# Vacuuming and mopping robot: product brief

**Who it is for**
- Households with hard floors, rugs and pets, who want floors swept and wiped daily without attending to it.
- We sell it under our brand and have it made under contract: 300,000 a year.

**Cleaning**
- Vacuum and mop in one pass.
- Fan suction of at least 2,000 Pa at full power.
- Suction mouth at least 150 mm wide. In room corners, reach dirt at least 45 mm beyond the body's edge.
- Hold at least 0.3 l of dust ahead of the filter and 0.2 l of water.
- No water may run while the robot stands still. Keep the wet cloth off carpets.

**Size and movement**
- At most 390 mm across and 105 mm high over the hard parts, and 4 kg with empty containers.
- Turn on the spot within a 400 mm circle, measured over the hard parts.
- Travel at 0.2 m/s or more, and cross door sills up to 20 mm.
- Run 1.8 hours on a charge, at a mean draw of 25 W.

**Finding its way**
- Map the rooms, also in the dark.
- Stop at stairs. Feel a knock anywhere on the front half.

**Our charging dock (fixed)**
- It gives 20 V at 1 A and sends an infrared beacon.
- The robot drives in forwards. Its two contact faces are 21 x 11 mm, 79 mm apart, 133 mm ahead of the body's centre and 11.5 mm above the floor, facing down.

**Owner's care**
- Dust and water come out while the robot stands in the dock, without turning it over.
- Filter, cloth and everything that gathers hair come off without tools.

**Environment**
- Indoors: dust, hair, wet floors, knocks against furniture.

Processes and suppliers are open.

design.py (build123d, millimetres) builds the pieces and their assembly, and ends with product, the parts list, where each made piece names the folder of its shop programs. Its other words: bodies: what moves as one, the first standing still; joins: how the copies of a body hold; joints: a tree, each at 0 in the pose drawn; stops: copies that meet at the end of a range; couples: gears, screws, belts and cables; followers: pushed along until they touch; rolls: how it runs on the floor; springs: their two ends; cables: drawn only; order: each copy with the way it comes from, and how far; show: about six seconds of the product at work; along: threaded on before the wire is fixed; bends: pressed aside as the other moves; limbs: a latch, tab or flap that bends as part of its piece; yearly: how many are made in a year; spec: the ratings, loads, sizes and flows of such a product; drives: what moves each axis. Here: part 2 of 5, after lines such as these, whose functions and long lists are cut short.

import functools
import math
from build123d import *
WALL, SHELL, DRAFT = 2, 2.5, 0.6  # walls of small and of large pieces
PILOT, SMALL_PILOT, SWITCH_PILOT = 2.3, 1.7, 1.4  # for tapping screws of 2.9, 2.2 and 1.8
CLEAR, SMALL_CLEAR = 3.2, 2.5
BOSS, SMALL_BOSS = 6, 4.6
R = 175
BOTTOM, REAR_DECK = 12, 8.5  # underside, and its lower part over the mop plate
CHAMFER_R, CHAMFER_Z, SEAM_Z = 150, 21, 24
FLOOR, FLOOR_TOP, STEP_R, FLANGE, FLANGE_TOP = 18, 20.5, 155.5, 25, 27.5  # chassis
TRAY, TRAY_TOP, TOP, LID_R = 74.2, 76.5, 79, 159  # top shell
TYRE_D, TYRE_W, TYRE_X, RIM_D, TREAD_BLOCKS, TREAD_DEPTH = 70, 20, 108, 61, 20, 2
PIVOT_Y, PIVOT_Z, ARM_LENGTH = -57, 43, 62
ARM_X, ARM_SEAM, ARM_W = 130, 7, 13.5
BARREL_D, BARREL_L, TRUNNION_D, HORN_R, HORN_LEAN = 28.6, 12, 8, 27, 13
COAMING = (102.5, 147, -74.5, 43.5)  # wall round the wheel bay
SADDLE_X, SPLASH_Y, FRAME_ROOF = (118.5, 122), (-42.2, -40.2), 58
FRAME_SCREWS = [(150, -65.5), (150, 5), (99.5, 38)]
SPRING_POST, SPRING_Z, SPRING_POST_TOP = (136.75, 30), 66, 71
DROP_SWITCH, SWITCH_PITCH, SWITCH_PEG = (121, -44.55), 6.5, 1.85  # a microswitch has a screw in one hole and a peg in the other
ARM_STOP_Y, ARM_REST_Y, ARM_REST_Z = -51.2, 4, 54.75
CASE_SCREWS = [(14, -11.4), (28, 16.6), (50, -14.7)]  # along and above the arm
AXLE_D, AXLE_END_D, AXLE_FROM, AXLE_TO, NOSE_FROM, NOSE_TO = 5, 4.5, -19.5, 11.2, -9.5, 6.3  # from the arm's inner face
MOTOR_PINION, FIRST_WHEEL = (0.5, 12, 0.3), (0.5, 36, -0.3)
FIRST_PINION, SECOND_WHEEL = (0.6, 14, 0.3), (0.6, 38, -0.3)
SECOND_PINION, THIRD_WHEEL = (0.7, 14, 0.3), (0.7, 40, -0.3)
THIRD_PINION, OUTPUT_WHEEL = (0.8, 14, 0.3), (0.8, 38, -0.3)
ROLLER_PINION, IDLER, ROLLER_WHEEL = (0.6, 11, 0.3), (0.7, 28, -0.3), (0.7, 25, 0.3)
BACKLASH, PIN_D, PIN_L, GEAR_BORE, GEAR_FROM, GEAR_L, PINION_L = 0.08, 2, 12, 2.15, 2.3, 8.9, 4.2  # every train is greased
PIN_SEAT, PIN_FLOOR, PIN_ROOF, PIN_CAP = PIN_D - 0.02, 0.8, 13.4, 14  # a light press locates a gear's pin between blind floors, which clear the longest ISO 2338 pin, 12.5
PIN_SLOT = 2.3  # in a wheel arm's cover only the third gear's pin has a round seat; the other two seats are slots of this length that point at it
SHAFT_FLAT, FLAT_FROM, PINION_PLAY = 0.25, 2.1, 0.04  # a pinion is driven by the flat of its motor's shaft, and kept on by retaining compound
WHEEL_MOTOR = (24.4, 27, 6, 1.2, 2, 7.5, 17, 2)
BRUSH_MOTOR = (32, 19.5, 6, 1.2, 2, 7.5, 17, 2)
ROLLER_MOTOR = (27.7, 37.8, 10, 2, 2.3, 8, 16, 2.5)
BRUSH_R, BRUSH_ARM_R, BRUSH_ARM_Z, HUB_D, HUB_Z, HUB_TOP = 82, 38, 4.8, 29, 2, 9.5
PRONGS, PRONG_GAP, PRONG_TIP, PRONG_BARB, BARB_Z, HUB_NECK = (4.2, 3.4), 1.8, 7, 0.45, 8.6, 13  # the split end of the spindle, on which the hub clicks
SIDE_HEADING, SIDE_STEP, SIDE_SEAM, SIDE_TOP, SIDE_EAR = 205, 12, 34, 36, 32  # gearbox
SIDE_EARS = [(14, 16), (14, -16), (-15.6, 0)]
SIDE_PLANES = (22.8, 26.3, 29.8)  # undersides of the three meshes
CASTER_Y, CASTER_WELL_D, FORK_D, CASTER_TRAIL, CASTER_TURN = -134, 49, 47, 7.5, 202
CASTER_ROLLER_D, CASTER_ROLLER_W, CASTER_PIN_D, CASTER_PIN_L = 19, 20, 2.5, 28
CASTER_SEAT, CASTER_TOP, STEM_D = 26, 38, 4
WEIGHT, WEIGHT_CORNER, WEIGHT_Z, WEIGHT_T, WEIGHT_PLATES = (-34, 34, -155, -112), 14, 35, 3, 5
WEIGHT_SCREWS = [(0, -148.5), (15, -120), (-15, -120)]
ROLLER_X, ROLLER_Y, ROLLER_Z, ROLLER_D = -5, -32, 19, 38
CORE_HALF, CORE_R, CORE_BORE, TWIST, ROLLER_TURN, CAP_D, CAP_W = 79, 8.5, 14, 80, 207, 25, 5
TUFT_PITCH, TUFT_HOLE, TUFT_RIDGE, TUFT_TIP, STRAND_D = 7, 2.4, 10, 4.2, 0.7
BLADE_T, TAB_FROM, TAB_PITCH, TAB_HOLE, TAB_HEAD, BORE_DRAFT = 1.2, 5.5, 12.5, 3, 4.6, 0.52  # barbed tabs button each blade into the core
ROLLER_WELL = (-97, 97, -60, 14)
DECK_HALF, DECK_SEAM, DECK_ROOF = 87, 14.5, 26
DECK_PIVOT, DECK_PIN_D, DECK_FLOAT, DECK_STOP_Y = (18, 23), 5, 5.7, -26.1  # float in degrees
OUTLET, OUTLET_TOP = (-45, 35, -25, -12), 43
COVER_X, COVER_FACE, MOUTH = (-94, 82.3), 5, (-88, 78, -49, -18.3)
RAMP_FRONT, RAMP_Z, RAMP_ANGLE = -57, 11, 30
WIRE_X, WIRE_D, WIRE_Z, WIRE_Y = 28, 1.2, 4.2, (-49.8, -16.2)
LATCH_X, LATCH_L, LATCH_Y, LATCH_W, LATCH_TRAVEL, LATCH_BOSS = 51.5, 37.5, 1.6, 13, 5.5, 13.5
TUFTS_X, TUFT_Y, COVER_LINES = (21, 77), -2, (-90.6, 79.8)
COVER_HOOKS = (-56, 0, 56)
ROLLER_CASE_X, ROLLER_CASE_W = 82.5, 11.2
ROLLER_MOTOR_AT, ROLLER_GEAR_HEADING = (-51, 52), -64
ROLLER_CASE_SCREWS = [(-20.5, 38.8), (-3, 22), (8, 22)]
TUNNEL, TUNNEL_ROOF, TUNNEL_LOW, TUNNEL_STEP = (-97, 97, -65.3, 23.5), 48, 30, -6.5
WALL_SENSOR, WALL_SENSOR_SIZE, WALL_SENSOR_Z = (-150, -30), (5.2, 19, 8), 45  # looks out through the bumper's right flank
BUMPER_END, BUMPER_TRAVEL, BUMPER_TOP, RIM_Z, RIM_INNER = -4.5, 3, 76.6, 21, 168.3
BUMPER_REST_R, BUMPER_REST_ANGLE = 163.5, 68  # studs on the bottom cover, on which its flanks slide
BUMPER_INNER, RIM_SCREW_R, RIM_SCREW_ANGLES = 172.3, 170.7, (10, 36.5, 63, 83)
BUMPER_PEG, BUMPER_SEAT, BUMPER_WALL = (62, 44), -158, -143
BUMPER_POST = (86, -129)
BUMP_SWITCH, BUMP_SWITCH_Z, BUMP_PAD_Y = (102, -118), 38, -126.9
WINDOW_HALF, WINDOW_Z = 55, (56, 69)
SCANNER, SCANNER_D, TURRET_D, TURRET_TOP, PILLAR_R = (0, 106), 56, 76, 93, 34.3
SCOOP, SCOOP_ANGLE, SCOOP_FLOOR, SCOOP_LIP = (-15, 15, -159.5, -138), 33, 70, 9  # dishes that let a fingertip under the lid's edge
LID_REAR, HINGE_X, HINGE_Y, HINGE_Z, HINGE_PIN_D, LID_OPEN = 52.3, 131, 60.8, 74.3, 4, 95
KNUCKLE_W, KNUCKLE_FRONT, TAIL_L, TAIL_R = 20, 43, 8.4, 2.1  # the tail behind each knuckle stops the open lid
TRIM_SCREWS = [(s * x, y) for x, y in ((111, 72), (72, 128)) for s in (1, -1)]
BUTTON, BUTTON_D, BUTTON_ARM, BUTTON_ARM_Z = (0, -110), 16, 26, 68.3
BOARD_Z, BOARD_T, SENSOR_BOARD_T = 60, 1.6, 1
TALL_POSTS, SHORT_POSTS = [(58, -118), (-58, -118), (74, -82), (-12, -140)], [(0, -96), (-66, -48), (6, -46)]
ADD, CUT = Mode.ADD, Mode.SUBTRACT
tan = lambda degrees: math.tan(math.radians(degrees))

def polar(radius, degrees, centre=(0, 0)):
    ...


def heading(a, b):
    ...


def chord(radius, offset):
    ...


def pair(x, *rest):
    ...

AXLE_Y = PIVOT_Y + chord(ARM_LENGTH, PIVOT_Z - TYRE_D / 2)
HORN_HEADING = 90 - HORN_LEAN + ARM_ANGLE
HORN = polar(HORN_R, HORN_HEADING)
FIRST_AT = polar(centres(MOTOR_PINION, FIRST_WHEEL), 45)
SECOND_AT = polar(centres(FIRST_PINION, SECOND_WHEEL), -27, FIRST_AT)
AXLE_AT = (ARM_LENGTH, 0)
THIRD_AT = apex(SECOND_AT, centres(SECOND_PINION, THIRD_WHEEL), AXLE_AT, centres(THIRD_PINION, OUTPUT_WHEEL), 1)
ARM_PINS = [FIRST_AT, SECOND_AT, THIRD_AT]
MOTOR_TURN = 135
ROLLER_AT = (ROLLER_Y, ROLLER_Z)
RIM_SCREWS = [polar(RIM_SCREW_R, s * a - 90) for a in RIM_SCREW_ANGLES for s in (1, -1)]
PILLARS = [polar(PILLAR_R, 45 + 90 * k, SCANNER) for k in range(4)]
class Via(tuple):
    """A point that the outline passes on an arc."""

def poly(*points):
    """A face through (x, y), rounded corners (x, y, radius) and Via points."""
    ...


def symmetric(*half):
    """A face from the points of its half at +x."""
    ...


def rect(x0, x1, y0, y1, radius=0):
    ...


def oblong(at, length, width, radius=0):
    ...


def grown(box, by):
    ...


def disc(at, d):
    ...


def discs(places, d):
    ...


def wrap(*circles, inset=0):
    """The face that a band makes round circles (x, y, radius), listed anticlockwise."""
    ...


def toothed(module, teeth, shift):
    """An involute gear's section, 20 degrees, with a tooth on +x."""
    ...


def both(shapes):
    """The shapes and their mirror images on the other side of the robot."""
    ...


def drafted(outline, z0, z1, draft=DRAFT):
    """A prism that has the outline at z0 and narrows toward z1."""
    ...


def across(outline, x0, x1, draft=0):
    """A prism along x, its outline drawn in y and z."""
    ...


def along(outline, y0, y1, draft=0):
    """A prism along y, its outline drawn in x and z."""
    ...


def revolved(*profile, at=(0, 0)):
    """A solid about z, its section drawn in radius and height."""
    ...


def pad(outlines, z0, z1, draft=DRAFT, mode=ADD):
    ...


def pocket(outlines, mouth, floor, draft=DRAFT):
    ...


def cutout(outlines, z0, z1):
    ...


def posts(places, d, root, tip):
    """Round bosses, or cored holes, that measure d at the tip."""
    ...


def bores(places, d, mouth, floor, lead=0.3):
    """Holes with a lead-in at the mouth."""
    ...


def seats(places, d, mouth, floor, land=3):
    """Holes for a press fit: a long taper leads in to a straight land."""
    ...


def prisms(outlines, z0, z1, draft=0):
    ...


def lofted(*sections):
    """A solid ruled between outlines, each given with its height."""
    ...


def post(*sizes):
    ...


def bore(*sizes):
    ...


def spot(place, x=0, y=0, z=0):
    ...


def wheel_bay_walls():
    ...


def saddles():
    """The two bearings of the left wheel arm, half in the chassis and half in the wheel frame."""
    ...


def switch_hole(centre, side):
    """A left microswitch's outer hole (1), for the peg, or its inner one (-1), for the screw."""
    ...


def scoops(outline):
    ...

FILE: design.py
def make_lid():
    knuckle = wrap((HINGE_Y, HINGE_Z, TOP - HINGE_Z), (KNUCKLE_FRONT + 1.2, TOP - 1.2, 1.2)) + wrap((HINGE_Y, HINGE_Z, TAIL_R), (HINGE_Y + TAIL_L, HINGE_Z, TAIL_R))
    with BuildPart() as lid:
        with BuildSketch(Plane.XY.offset(TRAY_TOP + 0.1)):
            Circle(LID_R)
            split(bisect_by=Plane.XZ.offset(-LID_REAR))
            with Locations(BUTTON):
                Circle(BUTTON_D / 2 + 1, mode=CUT)
        extrude(amount=TOP - TRAY_TOP - 0.1)
        chamfer(lid.edges().group_by(Axis.Z)[-1].filter_by(GeomType.CIRCLE), 0.5)
        cutout(scoops(rect(SCOOP[0] + 1, SCOOP[1] - 1, -R, SCOOP[3] - SCOOP_LIP, 5)), TRAY_TOP, TOP)
        add(both(across(knuckle, 0, R) & drafted(oblong((HINGE_X, HINGE_Y), KNUCKLE_W, 50), TOP, HINGE_Z - 6)))
        add(both(across(disc((HINGE_Y, HINGE_Z), HINGE_PIN_D), HINGE_X - KNUCKLE_W / 2 - 3.5, HINGE_X + KNUCKLE_W / 2 + 3.5)))
        pocket(both([rect(x - 3, x + 3, KNUCKLE_FRONT, HINGE_Y + 2.6) for x in (HINGE_X - 4.3, HINGE_X + 4.3)]), HINGE_Z - 6, TRAY_TOP + 0.1)  # leaves three ribs
    return lid.part


def make_rear_trim():
    with BuildPart() as trim:
        with BuildSketch(Plane.XY.offset(TRAY_TOP)):
            Circle(LID_R)
            split(bisect_by=Plane.XZ.offset(-LID_REAR - 1.4), keep=Keep.BOTTOM)
        extrude(amount=TOP - TRAY_TOP)
        chamfer(trim.edges().group_by(Axis.Z)[-1].filter_by(GeomType.CIRCLE), 0.5)
        add(revolved((SCANNER_D / 2, TOP - 1), (TURRET_D / 2 + 0.5, TOP - 1), (TURRET_D / 2 + 0.5, TOP), (TURRET_D / 2, TOP + 1.5), (SCANNER_D / 2, TOP + 1.5), at=SCANNER))
        post(TRIM_SCREWS, 5, TRAY_TOP + 1, TRAY - 3.5)
        bore(TRIM_SCREWS, SMALL_PILOT, TRAY - 3.5, TRAY_TOP)
        pocket(disc(SCANNER, SCANNER_D + 3), TOP + 1.5, TRAY_TOP, 1)
        cutout([*discs(PILLARS, SMALL_CLEAR), *both(rect(HINGE_X - KNUCKLE_W / 2 - 0.3, HINGE_X + KNUCKLE_W / 2 + 0.3, LID_REAR, HINGE_Y + 5.8))], TRAY_TOP, TURRET_TOP)
        cutout(discs(PILLARS, 5.4), TOP - 0.5, TOP + 2)
    return trim.part


def make_turret_cap():
    r = TURRET_D / 2
    with BuildPart() as cap:
        add(revolved((0, TURRET_TOP), (r - 0.3, TURRET_TOP, 2.5), (r, TURRET_TOP - 4.5), (r - WALL, TURRET_TOP - 4.5), (r - WALL - 0.2, TURRET_TOP - WALL), (0, TURRET_TOP - WALL)))
        cutout(disc((0, 0), TURRET_D - 9) - disc((0, 0), TURRET_D - 11), TURRET_TOP - 0.3, TURRET_TOP)
        pillars = [(x - SCANNER[0], y - SCANNER[1]) for x, y in PILLARS]
        post(pillars, 5, TURRET_TOP - 1, TOP - 0.5)
        pocket(discs(pillars, SMALL_PILOT + 0.05), TOP - 0.5, TURRET_TOP - 2.5)
    return cap.part


def make_button():
    with BuildPart() as button:
        pad(wrap((0, 0, 3), (0, -BUTTON_ARM, 3)), BUTTON_ARM_Z, BUTTON_ARM_Z + 1.2, 0)
        pad(disc((0, 0), BUTTON_D), BUTTON_ARM_Z, TOP + 0.2)
        fillet(button.edges().group_by(Axis.Z)[-1], 0.8)
        pocket(disc((0, 0), BUTTON_D - 3), BUTTON_ARM_Z, TOP - 1.3)
        post([(0, 0)], 2.5, TOP - 1, BOARD_Z + BOARD_T + 5.2)  # ends just over the board's 5 mm tact switch
        cutout(disc((0, -BUTTON_ARM), SMALL_CLEAR), BUTTON_ARM_Z, TOP)
    return button.part


def bumper_band(r0, r1, z0, z1):
    """Part of the bumper's leaning wall, between two radii that are measured at the seam."""
    lean = lambda z: (z - SEAM_Z) * tan(DRAFT)
    return revolved((r0 - lean(z0), z0), (r1 - lean(z0), z0), (r1 - lean(z1), z1), (r0 - lean(z1), z1))


def window_outline(by):
    return rect(*grown((-WINDOW_HALF, WINDOW_HALF, *WINDOW_Z), by), 4 + by)


def wall_sensor_slot():
    (_, length, height), (x, y) = WALL_SENSOR_SIZE, WALL_SENSOR
    return across(oblong((y, WALL_SENSOR_Z + height / 2), length + 6, height + 1, 3), x, -R - 30)


def make_bumper():
    lean = (BUMPER_TOP - SEAM_Z) * tan(DRAFT)
    with BuildPart() as bumper:
        add(revolved((BUMPER_INNER, SEAM_Z), (R + 0.3, SEAM_Z), (R + 0.3 - lean, BUMPER_TOP, 3), (R - 8.5, BUMPER_TOP), (R - 8.5, BUMPER_TOP - 1.2), (BUMPER_INNER - lean, BUMPER_TOP - 2.8)))
        cutout(rect(-R - 1, R + 1, BUMPER_END, R + 1), 0, TOP)
        cutout(rect(4.6 - R, R - 4.6, BUMPER_END - 9, 0), BUMPER_TOP - 4, TOP)  # passes the top shell's lap
        pad([wrap((x, y, 2.3), (x * 1.01, y * 1.01, 2.3)) for x, y in RIM_SCREWS], SEAM_Z, SEAM_Z + 8, -DRAFT)
        bore(RIM_SCREWS, SMALL_PILOT, SEAM_Z, SEAM_Z + 6.8)
        x, z = BUMPER_PEG
        inside = bumper_band(R - 60, R - 1, SEAM_Z, BUMPER_TOP)
        seat = [along(oblong((x, z), *size), BUMPER_SEAT, -R, -1) & inside for size in ((8, 1.4), (1.4, 8))]
        peg = along(disc((x, z), 3.8), BUMPER_WALL + 5, -R, -0.5) & inside
        striker = along(oblong((BUMP_SWITCH[0] + 4, BUMP_SWITCH_Z + 2.9), 1.8, 7), BUMP_PAD_Y, -R, -1) & inside
        add(both([*seat, peg, striker]))
        add([along(window_outline(0), -R + 20, -R - 1), wall_sensor_slot()], mode=CUT)
    return bumper.part


def make_bumper_window():
    with BuildPart() as window:
        add(along(window_outline(-0.05), -R + 20, -R - 1, DRAFT) & bumper_band(BUMPER_INNER - 0.5, R + 0.3, SEAM_Z, BUMPER_TOP))
        add(along(window_outline(2.5), -R + 20, -R - 1) & bumper_band(BUMPER_INNER - 1.4, BUMPER_INNER - 0.1, SEAM_Z, BUMPER_TOP))
        add(along(oblong((0, sum(WINDOW_Z) / 2), 2 * WINDOW_HALF - 4, WINDOW_Z[1] - WINDOW_Z[0] - 4, 1), -R + 20, -R - 1, 1) & bumper_band(R - 20, R - 1.5, SEAM_Z, BUMPER_TOP), mode=CUT)
    return window.part


def make_bumper_rim():
    x, y = BUMPER_POST
    with BuildPart() as rim:
        add(revolved((RIM_INNER, RIM_Z), (R - 1.4, RIM_Z), (R + 0.3, RIM_Z + 1.7), (R + 0.3, SEAM_Z), (RIM_INNER, SEAM_Z)))
        cutout(rect(-R - 1, R + 1, BUMPER_END, R + 1), 0, TOP)
        pad(both(rect(x - 5, x + 5, -R, y + 5, 2) & disc((0, 0), 2 * RIM_INNER + 2)), RIM_Z + 0.5, SEAM_Z, 0)
        pad(both(Rot(0, 0, BUMPER_REST_ANGLE - 90) * rect(BUMPER_REST_R - 2.5, RIM_INNER + 2, -6, 6, 1.5)), RIM_Z, SEAM_Z, 0)  # lie on the cover's studs
        post(pair(x, y), 3.9, SEAM_Z - 1, FLANGE_TOP + 1)  # run in the chassis's slots and hold it against its springs
        cutout(discs(RIM_SCREWS, SMALL_CLEAR), RIM_Z, SEAM_Z)
        cutout([wrap((*at, 2.3), (at[0] * 0.98, at[1] * 0.98, 2.3)) for at in RIM_SCREWS], RIM_Z, RIM_Z + 1.85)
    return rim.part


# Wheel modules inside. An arm is drawn with its pivot at the origin, its axle on +x and its inner face on z = 0.

def arm_outline(inset=0):
    return wrap((0, 0, BARREL_D / 2 + 0.2), (*AXLE_AT, 18.5), (*FIRST_AT, 12.1), inset=inset)


def horn_outline():
    return wrap((*polar(10, HORN_HEADING), 6.5), (*HORN, 3))


def motor_screws(motor, turn):
    return [polar(motor[6] / 2, turn + half) for half in (0, 180)]


def gear_case():
    with BuildPart() as case:
        pad(arm_outline(), ARM_SEAM, 0)
        pad(horn_outline(), 0, WALL, 0)
        pad(disc((0, 0), BARREL_D), 1, -BARREL_L)  # sleeve round the motor, and the inner pivot
        pad(Rot(0, 0, HORN_HEADING) * rect(BARREL_D / 2 - 1, 22.5, -1.5, 1.5, 1), 1, SADDLE_X[1] + 0.3 - ARM_X)  # works the drop switch
        pocket(arm_outline(WALL), ARM_SEAM, WALL)
        cutout(arm_outline(1), ARM_SEAM, ARM_SEAM - 1)  # lap for the cover
        add([drafted(disc(AXLE_AT, 12), NOSE_TO, 1, -DRAFT), *posts([AXLE_AT], 13, 1, NOSE_FROM), *posts(CASE_SCREWS, 7, 1, 4), *posts([HORN], 3.5, 1, ARM_W - WALL),
             *prisms(discs(ARM_PINS, 5), 1, GEAR_FROM - 0.1)])
        add([drafted(disc((0, 0), WHEEL_MOTOR[0] + 0.2), 0, -BARREL_L - 1, -DRAFT), *seats([AXLE_AT], 8.94, NOSE_FROM, NOSE_FROM + 5), *seats([AXLE_AT], 8.94, NOSE_TO, NOSE_TO - 5),
             drafted(disc(AXLE_AT, 7), NOSE_FROM, NOSE_TO), *bores(ARM_PINS, PIN_SEAT, GEAR_FROM - 0.1, PIN_FLOOR, 0.15), *prisms(discs(CASE_SCREWS, 4.6), 0, WALL), *prisms(discs(CASE_SCREWS, 4.7), 4, ARM_SEAM),
             *prisms([*discs(CASE_SCREWS, SMALL_CLEAR), disc((0, 0), WHEEL_MOTOR[2] + 0.1), *discs(motor_screws(WHEEL_MOTOR, MOTOR_TURN), 2.2)], 0, 4)], mode=CUT)
    return case.part


def pin_slot(at, mouth, floor, lead=0.15):
    """A blind slot with a lead-in; its flanks hold a pin against the tooth load."""
    ends = [polar((PIN_SLOT - PIN_SEAT) / 2, heading(at, THIRD_AT) + half, at) for half in (0, 180)]
    outline = wrap(*((*end, PIN_SEAT / 2) for end in ends))
    flared = wrap(*((*end, PIN_SEAT / 2 + lead) for end in ends))
    return drafted(outline, mouth, floor, 0) + drafted(flared, mouth, mouth + lead, 45)


def gear_cover():
    inner, pin_mouth = ARM_W - WALL, GEAR_FROM + GEAR_L + 0.1
    with BuildPart() as cover:
        pad(arm_outline(), ARM_SEAM, ARM_W)
        pad(horn_outline(), inner, ARM_W, 0)
        pad(arm_outline(1.1), ARM_SEAM + 1, ARM_SEAM - 0.9, 0)
        pocket(arm_outline(WALL), ARM_SEAM - 1, inner)
        add([*posts(CASE_SCREWS, 4.4, ARM_W - 1, 4), *prisms(discs(ARM_PINS, 5), ARM_W - 1, pin_mouth), drafted(disc((0, 0), TRUNNION_D + 3), ARM_W - 1, COAMING[1] - 2.1 - ARM_X, 0),
             drafted(disc((0, 0), TRUNNION_D), ARM_W, COAMING[1] + 0.5 - ARM_X, 0), *prisms(discs(ARM_PINS, 5), ARM_W - 1, PIN_CAP)])
        add([*bores(CASE_SCREWS, SMALL_PILOT, 4, inner - 1), *bores([THIRD_AT], PIN_SEAT, pin_mouth, PIN_ROOF, 0.15), *(pin_slot(at, pin_mouth, PIN_ROOF) for at in (FIRST_AT, SECOND_AT)),
             drafted(disc((0, 0), TRUNNION_D - 3.6), inner, COAMING[1] - 1.3 - ARM_X)], mode=CUT)
    return cover.part


def other_hand(part, plane):
    with BuildPart() as mirrored:
        add(part)
        mirror(about=plane, mode=Mode.REPLACE)
    return mirrored.part


left_gear_case, left_gear_cover = functools.cache(gear_case), functools.cache(gear_cover)


def make_left_gear_case():
    return left_gear_case()


def make_right_gear_case():
    return other_hand(left_gear_case(), Plane.XZ)


def make_left_gear_cover():
    return left_gear_cover()


def make_right_gear_cover():
    return other_hand(left_gear_cover(), Plane.XZ)


def compound_gear(wheel, pinion, width, length):
    """A wheel on z = 0 with its pinion above it; it turns on a pin."""
    with BuildPart() as gear:
        pad(toothed(*wheel), 0.2, 0.2 + width, 0)
        pad(toothed(*pinion), 0.2 + width, length, 0)
        pad(disc((0, 0), 4.4), 0, 1, 0)
        rim, hub = wheel[0] * (wheel[1] - 8), pinion[0] * (pinion[1] + 2)
        cutout(disc((0, 0), rim) - disc((0, 0), min(hub, rim - 4)), 0, 0.2 + width / 2.5)
        bore([(0, 0)], GEAR_BORE, 0, length, 0.2)
    return gear.part


def make_first_gear():
    return compound_gear(FIRST_WHEEL, FIRST_PINION, 3.5, GEAR_L)


def make_second_gear():
    return compound_gear(SECOND_WHEEL, SECOND_PINION, 3.8, GEAR_L)


def make_third_gear():
    return compound_gear(THIRD_WHEEL, THIRD_PINION, 3.8, GEAR_L)


def make_output_gear():
    with BuildPart() as gear:
        pad(toothed(*OUTPUT_WHEEL), 0.2, 4.4, 0)
        cutout(disc((0, 0), 23.5), 0, 1.4)
        cutout(disc((0, 0), 23.5), 3.4, 5)
        pad(disc((0, 0), 10.5), 0, AXLE_TO - NOSE_TO - 0.2, 0)
        bore([(0, 0)], AXLE_END_D - 0.06, 0, 5, 0.2)
    return gear.part


def flatted(d):
    return disc((0, 0), d) - rect(d / 2 - SHAFT_FLAT, d, -d, d)


def pinion(teeth, shaft):
    with BuildPart() as gear:
        pad(toothed(*teeth), 0, PINION_L, 0)
        cutout(flatted(shaft + PINION_PLAY), 0, PINION_L)
    return gear.part


def make_motor_pinion():
    return pinion(MOTOR_PINION, WHEEL_MOTOR[4])

def make_roller_pinion():
    return pinion(ROLLER_PINION, ROLLER_MOTOR[4])


AXLE_PROFILE = [(0, AXLE_FROM), (AXLE_END_D / 2 - 0.3, AXLE_FROM), (AXLE_END_D / 2, AXLE_FROM + 0.4), (AXLE_END_D / 2, NOSE_FROM - 0.4), (AXLE_D / 2 - 0.02, NOSE_FROM + 0.1),
                (AXLE_D / 2 - 0.02, NOSE_TO - 0.1), (AXLE_END_D / 2, NOSE_TO + 0.4), (AXLE_END_D / 2, AXLE_TO - 0.4), (AXLE_END_D / 2 - 0.3, AXLE_TO), (0, AXLE_TO)]


def make_axle():  # both ends are knurled
    with BuildPart() as axle:
        with BuildSketch(Plane.XZ):
            Polygon(*AXLE_PROFILE, align=None)
        revolve(axis=Axis.Z)
    return axle.part


def make_wheel():
    """Its plain inner face lies on z = 0."""
    r, hub_top = RIM_D / 2, ARM_X + NOSE_FROM - 0.2 - TYRE_X
    with BuildPart() as wheel:
        add(revolved((0, 0), (r + 0.6, 0), (r + 1.2, 0.6), (r + 1.2, 1.2), (r + 0.1, 1.2), (r - 0.1, TYRE_W - 0.5), (r - 0.6, TYRE_W), (r - WALL + 0.1, TYRE_W), (r - WALL - 0.1, WALL), (0, WALL)))
        post([(0, 0)], 10, 1, hub_top)
        with PolarLocations(0, 6):
            pad(rect(4, r - 1, -0.55, 0.55), hub_top - 3, 1, -DRAFT)
        bore([(0, 0)], AXLE_END_D - 0.06, hub_top, WALL)
    return wheel.part


def make_tyre():
    r, root, middle, rib = TYRE_D / 2, TYRE_D / 2 - TREAD_DEPTH, TYRE_W / 2, 1.1
    pitch = 360 / TREAD_BLOCKS
    with BuildPart() as tyre:
        add(revolved((RIM_D / 2 + 1.2, 0.6), (root, 0.6), (root + 0.2, middle - rib), (r, middle - rib + 0.3), (r, middle + rib - 0.3), (root + 0.2, middle + rib), (root, TYRE_W - 0.5),
                     (RIM_D / 2 - 0.1, TYRE_W - 0.5), (RIM_D / 2 + 0.1, 1.2), (RIM_D / 2 + 1.2, 1.2)))
        for edge, inner, turn in ((0.9, middle - rib + 0.2, 0), (TYRE_W - 0.8, middle + rib - 0.2, pitch / 2)):
            way = math.copysign(1, inner - edge)
            section = Plane.XZ * poly((root - 0.5, edge), (r - 1.3, edge), (r - 0.5, edge + way * 0.9), (r - 0.3, inner), (root - 0.5, inner))
            with PolarLocations(0, TREAD_BLOCKS, turn):
                add(Solid.revolve(section, pitch * 0.76, Axis.Z))
    return tyre.part


def fender(wall):
    r, edge = TYRE_D / 2 + WALL + wall, FRAME_ROOF + wall
    rear = COAMING[3] - WALL + wall
    side = poly((PIVOT_Y + 8, PIVOT_Z - 1), (PIVOT_Y + 8, edge), (AXLE_Y - chord(r, edge - TYRE_D / 2), edge), Via((AXLE_Y, TYRE_D / 2 + r)), (rear + 1, 53 + wall), (rear + 1, PIVOT_Z - 1))
    return across(side, COAMING[0] - 1, COAMING[1])


@functools.cache
def wheel_frame():
    x0, x1, y0, y1 = COAMING
    outer, inner = wheel_bay_walls()
    switch_x, switch_y = DROP_SWITCH
    with BuildPart() as frame:
        add([drafted(outer, PIVOT_Z, FRAME_ROOF + WALL), drafted(rect(x0, ARM_X + 1, SPLASH_Y[0], y1, 2), PIVOT_Z, TRAY) & fender(WALL)])
        add([drafted(inner, PIVOT_Z, FRAME_ROOF), drafted(rect(x0 + 1.8, ARM_X - 1, SPLASH_Y[1], y1 - 1.8), PIVOT_Z, TRAY) & fender(0)], mode=CUT)
        pocket(poly((SADDLE_X[1] + 0.1, y0 + 2), (x1 - 2, y0 + 2), (x1 - 2, ARM_REST_Y), (ARM_X - 1.5, ARM_REST_Y), (ARM_X - 1.5, switch_y - 4.6), (SADDLE_X[1] + 0.1, switch_y - 4.6)), FRAME_ROOF + WALL, FRAME_ROOF - 0.5, 0)
        pocket(rect(ARM_X - 2, x1 - 2, SPLASH_Y[1] + 12, ARM_REST_Y), FRAME_ROOF, FRAME_ROOF + 4)  # the arm rises past the fender
        pad(oblong((switch_x, switch_y + 1), 15, 10), FRAME_ROOF, FRAME_ROOF + WALL, 0)
        pad(rect(ARM_X, x1 - 1, ARM_REST_Y, ARM_REST_Y + WALL), ARM_REST_Z, FRAME_ROOF + 1, -DRAFT)  # ends the arm's rise
        pad([wrap((x, y, 3.4), (x + math.copysign(4, ARM_X - x), y, 3.4)) - rect(*grown(COAMING, -1)) for x, y in FRAME_SCREWS], PIVOT_Z, PIVOT_Z + WALL, 0)
        pad(disc(switch_hole(DROP_SWITCH, 1), SWITCH_PEG), FRAME_ROOF + 1, FRAME_ROOF + WALL + 3, 0)
        post([switch_hole(DROP_SWITCH, -1)], 4, FRAME_ROOF + 1, FRAME_ROOF - 3)
        bore([switch_hole(DROP_SWITCH, -1)], SWITCH_PILOT, FRAME_ROOF + WALL, FRAME_ROOF - 3)
        post([SPRING_POST], 5, FRAME_ROOF + 1, SPRING_POST_TOP)
        pad([oblong(SPRING_POST, 1.6, 22), oblong(SPRING_POST, 14, 1.6)], SPRING_Z - 3.8, FRAME_ROOF + 1, -DRAFT)  # brace it
        bore([SPRING_POST], SMALL_PILOT, SPRING_POST_TOP, FRAME_ROOF + WALL)
        cutout(discs(FRAME_SCREWS, CLEAR), PIVOT_Z, PIVOT_Z + WALL)
        add(saddles(), mode=CUT)
    return frame.part


def make_left_wheel_frame():
    return wheel_frame()


def make_right_wheel_frame():
    (x, y), (depth, length, height) = WALL_SENSOR, WALL_SENSOR_SIZE
    with BuildPart() as frame:
        add(other_hand(wheel_frame(), Plane.YZ))
        pad(rect(x - depth / 2 - 1.7, 1 - COAMING[1], y - length / 2 - 1.9, y + length / 2 + 1.9), PIVOT_Z, WALL_SENSOR_Z + height - 2)  # cradle of the wall sensor
        pocket([oblong(WALL_SENSOR, depth + 0.3, length + 0.3), oblong((x - depth / 2, y), depth, length - 2.4)], WALL_SENSOR_Z + height, WALL_SENSOR_Z)
    return frame.part


# Side brushes. The gearbox is drawn with its output on z and its motor toward +x

SIDE_PINS, SIDE_MOTOR_AT = [(SIDE_STEP, 0), (2 * SIDE_STEP, 0)], (3 * SIDE_STEP, 0)


def side_outline(inset=0):
    return wrap((0, 0, 11.8), (*SIDE_MOTOR_AT, 13.2), inset=inset)


def side_lugs():
    return [wrap((x, y, 3.2), (x * 0.7 if x < 0 else x, y * 0.7, 3.2)) for x, y in SIDE_EARS]


def make_brush_gear_case():
    floor = FLOOR_TOP + WALL
    with BuildPart() as case:
        pad(side_outline(), SIDE_SEAM, FLOOR_TOP)
        pad(side_lugs(), SIDE_EAR, SIDE_SEAM, 0)
        post([(0, 0)], 14, FLOOR_TOP + 1, floor - 7.5)
        pocket(side_outline(WALL), SIDE_SEAM, floor)
        post(SIDE_PINS[1:], 4.2, floor - 1, SIDE_PLANES[1] - 0.1)
        add([*seats([(0, 0)], 9.94, floor, floor - 6), drafted(disc((0, 0), 7), floor - 8, floor, 0), *bores(SIDE_PINS[:1], PIN_SEAT, floor, FLOOR_TOP, 0.15),
             *bores(SIDE_PINS[1:], PIN_SEAT, SIDE_PLANES[1] - 0.1, floor - 0.1, 0.15), *prisms(discs(SIDE_EARS, CLEAR), SIDE_EAR, SIDE_SEAM)], mode=CUT)
    return case.part


def make_brush_gear_lid():
    with BuildPart() as lid:
        pad([side_outline(), *side_lugs()], SIDE_SEAM, SIDE_TOP, 0)
        pad((side_outline(WALL + 0.1) - side_outline(WALL + 1.1) - rect(SIDE_STEP + 2, 3 * SIDE_STEP + 5, -20, 20)).faces(), SIDE_SEAM + 1, SIDE_SEAM - 1, 0)  # locates it in the case
        add(posts([(0, 0)], 4, SIDE_SEAM + 1, SIDE_PLANES[0] + 3.3) + posts(SIDE_PINS[:1], 4.2, SIDE_SEAM + 1, SIDE_PLANES[2] - 0.1))
        add([*bores(SIDE_PINS[:1], PIN_D + 0.04, SIDE_PLANES[2] - 0.1, SIDE_SEAM - 0.8, 0.15), *bores(SIDE_PINS[1:], PIN_D + 0.04, SIDE_SEAM, SIDE_TOP - 1, 0.15)], mode=CUT)
        screws = [(SIDE_MOTOR_AT[0] + x, y) for x, y in motor_screws(BRUSH_MOTOR, 90)]
        cutout([disc(SIDE_MOTOR_AT, BRUSH_MOTOR[2] + 0.1), *discs(screws, 2.2), *discs(SIDE_EARS, CLEAR)], SIDE_SEAM, SIDE_TOP)
    return lid.part


SIDE_GEAR_L = 6.8


def make_brush_gear():
    return compound_gear(FIRST_WHEEL, MOTOR_PINION, 3, SIDE_GEAR_L)


def make_brush_spindle():
    bottom, x = SIDE_PLANES[0], PRONGS[0] / 2
    barb = poly((x - 0.3, BARB_Z), (x, BARB_Z), (x + PRONG_BARB, BARB_Z - PRONG_BARB), (x + PRONG_BARB, BARB_Z - 0.7), (x, PRONG_TIP), (x - 0.3, PRONG_TIP))  # ramps both ways, so that a hand pulls the brush off
    with BuildPart() as spindle:
        pad(toothed(*FIRST_WHEEL), bottom, bottom + 3, 0)
        pad(disc((0, 0), 8), bottom + 1, FLOOR_TOP + WALL + 0.1, 0)
        pad(disc((0, 0), 5.95), bottom, HUB_NECK)  # runs in the bush
        pad(both(rect(PRONG_GAP / 2, x, -PRONGS[1] / 2, PRONGS[1] / 2)), HUB_NECK, PRONG_TIP, 0)
        add(both(along(barb, -1.3, 1.3)))
        pocket(disc((0, 0), 2.6), bottom + 3, HUB_NECK + WALL)
    return spindle.part


def brush_arms_outline(half):
    arm = poly((0, -half), (HUB_D / 2 - 3, -half), (BRUSH_ARM_R, -1.9, 0.6), (BRUSH_ARM_R, 1.9, 0.6), (HUB_D / 2 - 3, half), (0, half))
    return [Rot(0, 0, 120 * k) * arm for k in range(3)]


def hub_slots():
    return prisms([Rot(0, 0, 120 * k) * rect(6, HUB_D / 2 + 1, -2.4, 2.4) for k in range(3)], HUB_Z, HUB_TOP + 1, -DRAFT)


def hub_window(reach):
    return across(rect(-PRONGS[1] / 2 - 0.1, PRONGS[1] / 2 + 0.1, PRONG_TIP - 0.3, BARB_Z - 0.05), -4.3, reach)


def hub_blank():
    r = HUB_D / 2
    with BuildPart() as hub:
        add(revolved((0, HUB_Z + 0.3), (3.4, HUB_Z + 0.3), (3.6, HUB_Z), (5, HUB_Z), Via((10.6, HUB_Z + 2.4)), (r, HUB_TOP - 1), (r, HUB_TOP), (r - 1.9, HUB_TOP), Via((9.8, HUB_Z + 3.9)), (7, HUB_Z + 2), (0, HUB_Z + 2)))
        post([(0, 0)], 8, HUB_Z + 1, HUB_NECK)
        cutout(disc((0, 0), 13) - disc((0, 0), 8.4), BRUSH_ARM_Z - 1.5, HUB_Z + 2.5)
        add(hub_slots(), mode=CUT)
        cutout(oblong((0, 0), PRONGS[0] + 0.2, PRONGS[1] + 0.2), HUB_NECK, PRONG_TIP - 0.3)
    return hub.part


def make_brush_hub():
    with BuildPart() as hub:
        add(hub_blank())
        add(hub_window(4.3), mode=CUT)  # takes the barbs
    return hub.part


def make_bristle_tuft():
    """A bought bundle of nylon filaments, fused at its root."""
    root, fingers, spread = BRUSH_ARM_R - 6, 9, 5.7
    with BuildPart() as tuft:
        pad(rect(root, BRUSH_ARM_R + 2, -1.1, 1.1), BRUSH_ARM_Z - 0.6, BRUSH_ARM_Z + 0.6, 0)
        tips = [spread * (2 * k / (fingers - 1) - 1) for k in range(fingers)]
        comb = [p for k, y in enumerate(tips) for p in ((BRUSH_R, y - 0.35), (BRUSH_R, y + 0.35), *([(BRUSH_ARM_R + 16, (y + tips[k + 1]) / 2 * 0.42)] if k < fingers - 1 else []))]
        droop = poly((BRUSH_ARM_R + 2, BRUSH_ARM_Z - 0.6), (BRUSH_R, 0.1), (BRUSH_R, 1.3), (BRUSH_ARM_R + 2, BRUSH_ARM_Z + 0.6))
        add(drafted(poly((BRUSH_ARM_R + 2, 1.1), (BRUSH_ARM_R + 2, -1.1), *comb), 0, HUB_TOP, 0) & along(droop, -9, 9))
    return tuft.part


def tufts():
    return [Rot(0, 0, 120 * k) * make_bristle_tuft() for k in range(3)]


def make_brush_arms():
    with BuildPart() as arms:
        pad([disc((0, 0), 13.6), *brush_arms_outline(2.75)], BRUSH_ARM_Z - 1.5, BRUSH_ARM_Z + 1.5, 0)
        add([hub_blank(), *tufts()], mode=CUT)
        cutout(disc((0, 0), 7), 0, HUB_TOP)
    return arms.part


# Caster, drawn with its roller trailing toward +y

def make_caster_fork():
    r, top, low = FORK_D / 2, CASTER_SEAT - 4, 5
    ring = lambda radius, y, z: Wire.make_circle(radius, Plane((0, y, z), x_dir=(0, -1, 0), z_dir=(0, 0, 1)))
    bowl = lambda wall: [Solid.make_loft([ring(15.3 - wall * 0.6, CASTER_TRAIL - 0.7, low + wall), ring(r - 0.2 - wall, 0, BOTTOM + 1 + wall * 0.4)], ruled=True),
                         drafted(disc((0, 0), FORK_D - 0.4 - 2 * wall), BOTTOM + 1 + wall * 0.4, top, -DRAFT)]
    half, front = CASTER_ROLLER_W / 2 + 0.4, CASTER_TRAIL - CASTER_ROLLER_D / 2 - 1
    room = lambda wall: symmetric((half + wall, front - wall, 4 + wall), (half + wall, r - 6.9 + wall), Via((0, r - 3.5 + wall)))
    with BuildPart() as fork:
        add(bowl(0))
        add([solid - drafted(room(1.8), low, top + 1) - drafted(rect(-13.5, 13.5, CASTER_TRAIL + 7, r), low, top + 1) for solid in bowl(WALL)], mode=CUT)  # cored from above
        post([(0, 0)], 8.5, top - 1, CASTER_SEAT - 0.15)
        pocket(room(0), low - 1, top - WALL)
        bore([(0, 0)], STEM_D - 0.05, top - WALL, CASTER_SEAT)
        cutout(oblong((0, CASTER_TRAIL), CASTER_ROLLER_W + 7, 3), low, low + 1)
        add(across(disc((CASTER_TRAIL, CASTER_ROLLER_D / 2), CASTER_PIN_D - 0.05), -r, r), mode=CUT)
    return fork.part


def make_caster_roller():
    r, half, hole = CASTER_ROLLER_D / 2, CASTER_ROLLER_W / 2, CASTER_PIN_D / 2 + 0.06
    end = [(hole + 0.1, half), (3, half), (3.2, 1), (r - 2.6, 1), (r - 2.4, half - 3.5), (r - 2.35, half - 0.5), (r - 1.3, half - 0.5)]  # cored at both ends
    with BuildPart() as roller:
        add(revolved((hole, 0), *[(x, -z) for x, z in end], Via((r, 0)), *end[::-1]))
    return roller.part


PIN_KNURL = 3.5  # on the end that goes in last


def pin_profile(d, length):
    return [(0, 0), (d / 2 - 0.2, 0), (d / 2, 0.3), (d / 2, length - 0.2), (d / 2 - 0.2, length), (0, length)]


def knurled_pin(d, length):
    with BuildPart() as pin:
        with BuildSketch(Plane.XZ):
            Polygon(*pin_profile(d, length), align=None)
        revolve(axis=Axis.Z)
    return pin.part


def make_caster_pin():
    return knurled_pin(CASTER_PIN_D, CASTER_PIN_L)


STEM_PROFILE = [(0, 19.1), (2.5, 19.1), (2.7, 19.3), (2.7, CASTER_SEAT - 6), (STEM_D / 2, CASTER_SEAT - 6), (STEM_D / 2, CASTER_TOP + 2.3), (STEM_D / 2 - 0.4, CASTER_TOP + 2.7), (0, CASTER_TOP + 2.7)]
STEM_GROOVE = (2.6, CASTER_TOP - 0.55, CASTER_TOP + 0.85)  # for an O-ring that stands 0.2 proud of the chassis's bore, so that a hand pulls the caster out


def make_counterweight():
    _, x, front, rear = WEIGHT
    with BuildPart() as plate:
        pad(symmetric((x - WEIGHT_CORNER, front, 4), (x, front + WEIGHT_CORNER, 4), (x, rear, 4)), 0, WEIGHT_T, 0)
        cutout([disc((0, CASTER_Y), 10), *discs(pair(*TALL_POSTS[-1]), BOSS + 1.5), *discs(WEIGHT_SCREWS, CLEAR + 0.2)], 0, WEIGHT_T)  # it fits either way up
    return plate.part


def make_caster_stem():  # knurled where the fork grips it
    with BuildPart() as stem:
        with BuildSketch(Plane.XZ):
            Polygon(*STEM_PROFILE, align=None)
        revolve(axis=Axis.Z)
        cutout(disc((0, 0), STEM_D + 1) - disc((0, 0), STEM_GROOVE[0]), *STEM_GROOVE[1:])
    return stem.part


# Roller and its floating deck. The roller's pieces are drawn along z from its middle.

def vee(section):
    """The section twisted from the middle toward both ends."""
    half = Solid.extrude_linear_with_rotation(section, (0, 0, 0), (0, 0, CORE_HALF), TWIST)
    return [half, half.mirror(Plane.XY)]


def core_keys(play=0):
    """Two ribs in the core's bore, by which the caps drive it"""
    return [Rot(0, 0, turn) * rect(CORE_BORE / 2 - 1.2 - 5 * play, CORE_BORE, -0.6 - play, 0.6 + play) for turn in (90, 270)]


def row_places(turns, first, pitch):
    """Places along the rows that start at those angles, in mirrored pairs, each with z pointing outward."""
    steps = [first + pitch * k for k in range(int((CORE_HALF - first - 3) / pitch) + 1)]
    return [Rot(0, 0, turn + TWIST * z / CORE_HALF) * Pos(0, 0, way * z) * Rot(0, 90, 0) for turn in turns for z in steps for way in (1, -1)]


TUFT_PLACES, TAB_PLACES = row_places((90, 270), TUFT_PITCH / 2, TUFT_PITCH), row_places((0, 180), TAB_FROM, TAB_PITCH)
CORE_HOLES, HOLE_END = [(place, TUFT_HOLE) for place in TUFT_PLACES] + [(place, TAB_HOLE) for place in TAB_PLACES], 4.2  # drilled through the wall, to this radius


def core_blank():
    land, crest = 7, CORE_R + 2.1
    lobes = [p for a, r in zip(range(0, 360, 90), (CORE_R, TUFT_RIDGE) * 2) for p in (polar(r, a - land), Via(polar(r, a)), polar(r, a + land), Via(polar(crest, a + 45)))]
    with BuildPart() as core:
        add(vee(poly(*lobes)))
        add([drafted(disc((0, 0), CORE_BORE) - core_keys(), way * CORE_HALF, way, BORE_DRAFT) for way in (1, -1)], mode=CUT)
    return core.part


def make_roller_core():
    with BuildPart() as core:
        add(core_blank())
        add([place * drafted(disc((0, 0), d), HOLE_END, CAP_D / 2, 0) for place, d in CORE_HOLES], mode=CUT)
    return core.part


def slits(places, width, root):
    return [drafted(disc((0, 0), ROLLER_D + 4) - disc((0, 0), 2 * root), z - width / 2, z + width / 2, 0) for z in places]


def make_roller_blade():  # buttoned through the core's wall and bonded
    foot, neck, head, room = CORE_R + 0.04, TAB_HOLE / 2 - 0.25, TAB_HEAD / 2, []
    for z in sorted({round(spot(place)[2], 1) for place in TAB_PLACES}):
        wall = CORE_BORE / 2 - (CORE_HALF - abs(z)) * tan(BORE_DRAFT) - 0.05
        flank = [(foot, neck), (wall, neck), (wall, head), (wall - 0.6, head), (wall - 2, 0.7)]
        room += [(r, z - half) for r, half in flank] + [(r, z + half) for r, half in flank[::-1]]
    with BuildPart() as blade:
        add(vee(Rot(0, 0, -TWIST / 2) * rect(3.5, ROLLER_D / 2 - 0.03, -BLADE_T / 2, BLADE_T / 2)))
        add(Rot(0, 0, 180) * revolved((0, -CORE_HALF - 1), (foot, -CORE_HALF - 1), *room, (foot, CORE_HALF + 1), (0, CORE_HALF + 1)), mode=CUT)
        add(slits((-WIRE_X, WIRE_X), 3.5, 13.5), mode=CUT)  # pass the guard wires
    return blade.part


def make_roller_tuft():
    """Bought nylon filaments, folded over a staple that is driven into the core; drawn from the roller's axis."""
    root, neck, tip, r = CORE_BORE / 2 + 0.1, TUFT_RIDGE + 0.4, chord(ROLLER_D / 2 - 0.03, TUFT_TIP / 2), TUFT_HOLE / 2 + 0.03
    with BuildPart() as tuft:
        pad(disc((0, 0), 2 * r), root, neck, 0)
        pad(disc((0, 0), STRAND_D), neck, tip, 0)
        with PolarLocations(0, 6):
            add(lofted((disc((r - STRAND_D / 2 - 0.1, 0), STRAND_D), neck), (disc(((TUFT_TIP - STRAND_D) / 2, 0), STRAND_D), tip)))
    return tuft.part


def cap_flange():
    """An end flange on z = 0, with the slotted spigot that is glued into the core below it."""
    r, spigot = CAP_D / 2, CORE_BORE / 2
    return revolved((0, 0), (spigot - 1.8, 0), (spigot - 1.7, -7), (spigot - 0.5, -7), (spigot - 0.11, -6.5), (spigot - 0.05, 0), (r, 0), (r - 0.1, CAP_W - 2), Via((r - 0.6, CAP_W - 0.6)), (r - 1.8, CAP_W),
                    (r - 2.2, CAP_W), (r - 2.4, WALL), (0, WALL)) - prisms(core_keys(0.2), -7, 0, DRAFT)


PEG, PEG_L = 5.4, 11  # the roller's square end


def make_drive_cap():
    with BuildPart() as cap:
        add(cap_flange())
        pad(oblong((0, 0), PEG, PEG, 0.8), CAP_W + PEG_L / 2, 1, -DRAFT)
        pad(oblong((0, 0), PEG, PEG, 0.8), CAP_W + PEG_L / 2, CAP_W + PEG_L, 4)  # lets the roller tilt out
        chamfer(cap.edges().group_by(Axis.Z)[-1], 0.3)
        pocket(disc((0, 0), 2.4), 0, CAP_W + PEG_L - WALL)
    return cap.part


def make_idle_cap():
    with BuildPart() as cap:
        add(cap_flange())
        post([(0, 0)], 13, 1, CAP_W)
        add(seats([(0, 0)], 8.94, CAP_W, CAP_W - 4, 2.5), mode=CUT)  # bearing 684
        pocket(disc((0, 0), 7), CAP_W, -1)
    return cap.part


BLOCK = 12  # the square that holds the roller's idle end


def make_bearing_block():
    with BuildPart() as block:
        pad(oblong((0, 0), BLOCK, BLOCK, 1), CAP_W + 0.6, CAP_W + 3.4, 0)
        pad(disc((0, 0), 5.4), CAP_W + 1, CAP_W, 0)
        pad(disc((0, 0), 4.04), CAP_W + 1, CAP_W - 4, 0)
        chamfer(block.edges().group_by(Axis.Z)[0], 0.3)
        pocket(disc((0, 0), 1.6), CAP_W + 3.4, CAP_W - 2.5)
    return block.part


HOOD_R, PARTITION_Y, DECK_REAR, BOLT_Z = ROLLER_D / 2 + 1.5, OUTLET[3], 13, 11.7


def deck_section(wall):
    r = HOOD_R + wall
    return poly((ROLLER_Y - r - 0.1, DECK_SEAM - WALL + wall), polar(r, 178.5, ROLLER_AT), Via(polar(r, 100, ROLLER_AT)), polar(r, 24, ROLLER_AT), (PARTITION_Y + wall + 0.3, DECK_SEAM - WALL + wall))


def make_roller_deck():
    x0, x1, front = ROLLER_X - DECK_HALF, ROLLER_X + DECK_HALF, ROLLER_Y - HOOD_R - WALL
    ends = lambda wall: drafted(rect(x0 + wall, x1 - wall, -R, R), DECK_SEAM - wall, TOP)
    with BuildPart() as deck:
        add([across(deck_section(WALL), -R, R) & ends(0), drafted(rect(x0, x1, PARTITION_Y, DECK_REAR), DECK_SEAM, DECK_ROOF),
             drafted(rect(*grown(OUTLET, WALL), 5), ROLLER_Z + 4, OUTLET_TOP)])
        pad(rect(x0, x1, ROLLER_WELL[2] + 0.5, front + 1), DECK_SEAM, DECK_SEAM + WALL, 0)
        pad([oblong((ROLLER_X + x, ROLLER_WELL[2] - 1), 12, 6, 1.5) for x in (-WIRE_X, WIRE_X)], DECK_SEAM, DECK_SEAM + WALL, 0)  # rest on the bottom cover
        pad(rect(x0, x0 + 3.4, DECK_REAR - 1, DECK_PIVOT[0] + 3.5), DECK_PIVOT[1] - 3.5, DECK_ROOF + 0.5)
        add(across(disc(DECK_PIVOT, DECK_PIN_D), -COAMING[0] + 0.5, x0 + 1))
        add([across(deck_section(0), -R, R) & ends(WALL), drafted(rect(x0 + WALL, x1 - WALL, PARTITION_Y + WALL + 0.4, DECK_REAR - WALL), DECK_SEAM, DECK_ROOF - WALL),
             drafted(rect(*grown(OUTLET, 0.45), 3.4), DECK_SEAM - 1, OUTLET_TOP + 1)], mode=CUT)
        add(lofted((rect(*grown(OUTLET, 0.1), 3.05), OUTLET_TOP - 1.1), (rect(*grown(OUTLET, 1.1), 4.05), OUTLET_TOP)), mode=CUT)  # leads the bellows in
        for way in (1, -1):  # keepers of the latch bolts
            x = ROLLER_X + way * (DECK_HALF - WALL / 2)
            pad(oblong((x, LATCH_Y), WALL - 0.1, 12), DECK_SEAM + 1, BOLT_Z - WALL)
            cutout(oblong((x, LATCH_Y), WALL + 2, 6.6), BOLT_Z - 0.1, BOLT_Z + 2.4)
        (top_y, top_z), *tail = ROLLER_CASE_SCREWS
        pad(rect(x1 - 8, x1 - 0.4, top_y - 2.3, top_y + 2.3), top_z + 2.3, top_z - 5.5, -DRAFT)
        pad([rect(x1 - 8, x1 - 1, y - 2.3, y + 2.3) for y, _ in tail], tail[0][1] - 2.3, DECK_ROOF - 1, -DRAFT)
        add([across(disc(at, 4.4), x1 - 1.5, ROLLER_CASE_X) for at in ROLLER_CASE_SCREWS])
        add([across(disc(at, SMALL_PILOT), x1 - 5.5, ROLLER_CASE_X) for at in ROLLER_CASE_SCREWS], mode=CUT)
        pocket([oblong((x, ROLLER_Y), 6, BLOCK + 0.3) for x in (x0, x1)], DECK_SEAM - 1, ROLLER_Z + BLOCK / 2 + 0.05)
        cutout([oblong((ROLLER_X + x, RAMP_FRONT + 0.95), 6, 2.9) for x in COVER_HOOKS], DECK_SEAM, DECK_SEAM + WALL)
    return deck.part


def make_bellows():
    seat = TUNNEL_ROOF + SHELL
    steps = [(0.3, OUTLET_TOP - 3, TUNNEL_ROOF + 0.3), (1.5, TUNNEL_ROOF - 0.7, seat - 1), (2.65, seat - 2, seat)]  # a sleeve that slides tightly in the deck's outlet, and folds that let it follow
    ring = lambda by: rect(*grown(OUTLET, by), 3.2 + by)
    flare = lambda *rings: Solid.make_loft([(Pos(0, 0, seat + z) * ring(by)).outer_wire() for by, z in rings], ruled=True)  # a soft lip, on which the bin sits
    with BuildPart() as bellows:
        add([*[drafted(ring(by), z0, z1, 0) for by, z0, z1 in steps], flare((2.65, 0), (5.4, 0.9), (5.4, 1.5))])
        add([*[drafted(ring(by - 1), z0 + (1 if k else 0), seat + 2, 0) for k, (by, z0, _) in enumerate(steps)], flare((1.65, 0.4), (5, 1.5))], mode=CUT)
    return bellows.part


def ramp(y):
    return RAMP_Z - (y - RAMP_FRONT) * tan(RAMP_ANGLE)


LIP_PLACE = Pos(ROLLER_X, -52.7, ramp(-52.7)) * Rot(-RAMP_ANGLE, 0, 0)
LIP_L, LIP_W, LIP_SLIT = 2 * CORE_HALF + 7, 9.5, 2.2
POCKET_TOP, LATCH_T = 9.7, 4.5


def make_roller_cover():
    (x0, x1), rear, face = COVER_X, ROLLER_WELL[3] - 0.8, COVER_FACE
    foot = RAMP_FRONT + (RAMP_Z - face) / tan(RAMP_ANGLE)
    outer = poly((RAMP_FRONT, DECK_SEAM), (RAMP_FRONT + 0.1, RAMP_Z), (foot, face, 6), (5, face, 3), (rear, face + 5.7), (rear + 0.1, DECK_SEAM))
    inner = poly((RAMP_FRONT + 2, DECK_SEAM), (RAMP_FRONT + 2.1, RAMP_Z + 1.1), (foot + 0.6, face + WALL), (4.4, face + WALL), (rear - 2.1, face + 6.7), (rear - 2, DECK_SEAM))
    body = across(outer, -R, R) & drafted(rect(x0, x1, -R, R), DECK_SEAM, 0, 2)
    pockets = [(ROLLER_X + way * (LATCH_X - LATCH_TRAVEL / 2), LATCH_Y) for way in (1, -1)]
    with BuildPart() as cover:
        add(body)
        add(across(inner, -R, R) & drafted(rect(x0 + 3.6, x1 - WALL, -R, R), DECK_SEAM, 0, 2), mode=CUT)
        scoop = poly((MOUTH[3], face + 0.7), (MOUTH[3] + 2.7, face + 3.6), (PARTITION_Y + 0.3, face + 3.8), (PARTITION_Y + 0.5, DECK_SEAM), (PARTITION_Y + 2, DECK_SEAM), (PARTITION_Y + 2.2, face + 0.7))
        add(across(scoop, x0 + 1, x1 - 1))
        add([drafted(oblong(at, LATCH_L + LATCH_TRAVEL + 3.8, LATCH_W + 4.6, 4), face + 0.5, POCKET_TOP + 1.8) & body for at in pockets])
        add([drafted(oblong((ROLLER_X + x, WIRE_Y[0] - 0.3), 2.6, 3.6), RAMP_Z + 1.2, face, -DRAFT) & body for x in (-WIRE_X, WIRE_X)])
        cutout([oblong((ROLLER_X + x, RAMP_FRONT), 5.6, 1) for x in COVER_HOOKS], 0, DECK_SEAM)
        for x in COVER_HOOKS:
            hook = poly((RAMP_FRONT + 0.5, DECK_SEAM - 1), (RAMP_FRONT + 0.5, DECK_SEAM + 2.1), (RAMP_FRONT - 1.2, DECK_SEAM + 2.1), (RAMP_FRONT - 1.2, DECK_SEAM + 2.6), (RAMP_FRONT + 0.6, DECK_SEAM + 5),
                        (RAMP_FRONT + 1.5, DECK_SEAM + 5), (RAMP_FRONT + 1.65, DECK_SEAM - 1))
            add(across(hook, ROLLER_X + x - 2.6, ROLLER_X + x + 2.6))
        cutout(rect(*MOUTH, 1) - [oblong((ROLLER_X + x, MOUTH[2]), 2.4, 1.4) for x in (-WIRE_X, WIRE_X)], 0, face + 5)
        add([across(disc(ROLLER_AT, ROLLER_D + 1) & rect(ROLLER_Y, 0, 0, TOP), ROLLER_X - CORE_HALF - 0.5, ROLLER_X + CORE_HALF + 0.5),
             across(disc(ROLLER_AT, CAP_D + 1), ROLLER_X - CORE_HALF - CAP_W - 0.6, ROLLER_X + CORE_HALF + CAP_W + 0.6)], mode=CUT)  # the roller's way
        cutout([oblong((ROLLER_X + x, WIRE_Y[1] - 1.2), WIRE_D + 0.2, 2.4) for x in (-WIRE_X, WIRE_X)], 0, face + 1)
        pocket([oblong(at, LATCH_L + LATCH_TRAVEL + 0.3, LATCH_W + 0.6, 2.6) for at in pockets], face - 0.5, POCKET_TOP)
        for way in (1, -1):
            x = ROLLER_X + way * LATCH_X
            pocket(rect(x - 7.3 - LATCH_TRAVEL * (way > 0), x + 7.3 + LATCH_TRAVEL * (way < 0), LATCH_Y, rear + 1), face - 0.5, POCKET_TOP - 0.2)  # finger way
            pocket(oblong((ROLLER_X + way * (DECK_HALF - WALL / 2), LATCH_Y), 8, 12.3), DECK_SEAM + 1, BOLT_Z - WALL - 0.2)
            cutout([oblong((x + side * LATCH_BOSS - way * LATCH_TRAVEL / 2, LATCH_Y), 5.2 + LATCH_TRAVEL, 5.3, 2.5) for side in (1, -1)], POCKET_TOP - 1, DECK_SEAM)
        pocket(oblong((x0, ROLLER_Y), 10, BLOCK + 0.6), DECK_SEAM + 1, ROLLER_Z - BLOCK / 2 - 0.05)
        cutout([oblong((ROLLER_X + way * x, TUFT_Y), 8.2, 5.2, 1) for x in TUFTS_X for way in (1, -1)], face, face + 0.7)
        cutout([disc((ROLLER_X + x, y), WIRE_D + 0.1) for x in (-WIRE_X, WIRE_X) for y in WIRE_Y], 0, DECK_SEAM)
        add([drafted(oblong((x, ROLLER_Y), 0.8, 2 * R), 0, RAMP_Z - 1, 0) - Pos(0, 0, 0.4) * across(outer, -R, R) for x in COVER_LINES], mode=CUT)  # mark off the two end rails
        cutout([disc((ROLLER_X + x, RAMP_FRONT + 3.2), 1.6) for x in COVER_HOOKS], 0, DECK_SEAM)
    return cover.part


def make_cover_lip():
    with BuildPart() as lip:
        with BuildSketch(Plane.XY.offset(-1)):
            Rectangle(LIP_L, LIP_W, align=(Align.CENTER, Align.MIN))
            with Locations([(WIRE_X * k, LIP_W) for k in range(-2, 3)]):
                Rectangle(1.6, 2 * (LIP_W - LIP_SLIT), mode=CUT)
        extrude(amount=1)
    return lip.part


WIRE_BEND, WIRE_LEGS = 1.8, (11.8, 8.2)


def make_guard_wire():
    (front, rear), (front_top, rear_top) = WIRE_Y, WIRE_LEGS
    with BuildPart() as wire:
        with BuildLine(Plane.YZ) as path:
            FilletPolyline((front, front_top), (front, WIRE_Z), (rear, WIRE_Z), (rear, rear_top), radius=WIRE_BEND)
        with BuildSketch(Plane((0, front, front_top))):
            Circle(WIRE_D / 2)
        sweep(path=path.line)
    return wire.part


def make_cover_tuft():
    with BuildPart() as tuft:
        pad(oblong((0, 0), 8, 5, 1), 0, 1.5, 0)
    return tuft.part


def latch_slider(way):
    """Drawn about the middle of its face; the finger dish opens to the rear, and an arrow shows the way it slides."""
    with BuildPart() as slider:
        pad(oblong((0, 0), LATCH_L, LATCH_W, 2.4), 0, LATCH_T)
        chamfer(slider.edges().group_by(Axis.Z)[0], 0.4)
        pocket(rect(-7.3, 7.3, -LATCH_W / 2 + 1.5, LATCH_W, 2.5), -0.1, LATCH_T - 1.2)
        cutout(both(rect(8.7, LATCH_L / 2 - 1.4, -LATCH_W / 2 + 1.4, LATCH_W / 2 - 1.4, 1)), LATCH_T, 1.6)
        post(pair(LATCH_BOSS, 0), 4.9, 1, BOLT_Z - COVER_FACE)
        bore(pair(LATCH_BOSS, 0), SMALL_PILOT, BOLT_Z - COVER_FACE, 1.5)
        cutout(poly((way * 11, -2.2), (way * 15.5, 0), (way * 11, 2.2)), 0, 0.3)
    return slider.part


def make_left_latch():
    return latch_slider(-1)


def make_right_latch():
    return latch_slider(1)


BOLT_TAIL = 13  # from the cover's middle to each seat of the latch spring


def make_latch_bolt():
    nose, tail = DECK_HALF + 0.3 - LATCH_X, BOLT_TAIL - LATCH_X
    with BuildPart() as bolt:
        pad(poly((tail - 7, -2.2), (tail, -2.4), (tail, -4.5), (LATCH_BOSS + 5, -4.5), (LATCH_BOSS + 7, -3), (nose, -3, 1), (nose, 3, 1), (LATCH_BOSS + 7, 3), (LATCH_BOSS + 5, 4.5), (tail, 4.5), (tail, 2.4), (tail - 7, 2.2)), 0, WALL, 0)
        cutout(discs(pair(LATCH_BOSS, 0), SMALL_CLEAR), 0, WALL)
        add(along(poly((nose + 0.2, 0.7), (nose + 0.2, WALL + 0.1), (nose - 1.2, WALL + 0.1)), -4, 4), mode=CUT)  # lead-in
    return bolt.part


# The roller's gearbox is drawn in y and z, with its inner face on z = 0 inside.

def roller_case_outline(inset=0):
    i, (my, mz), (py, pz) = inset, ROLLER_MOTOR_AT, DECK_PIVOT
    r, low = ROLLER_MOTOR[0] / 2 - i, 6.6 + i
    return poly((my - r + 0.3, 18.7 + i * 0.6), (RAMP_FRONT + 7.5, low, 6), (4.4 - i * 0.4, low, 2), (ROLLER_WELL[3] - 0.8 - i, 12 + i * 0.4), (ROLLER_WELL[3] - 0.8 - i, 17.5 + i), (py + 4 - i, 17.5 + i, 1), (py + 4 - i, pz + 4 - i, 1),
                (-8.5 - i, pz + 4 - i), (-15.5 - i, 43 - i, 2), (-29 - i * 0.6, 43.5 - i), polar(r, 25, (my, mz)), Via(polar(r, 100, (my, mz))), (my - r, mz))
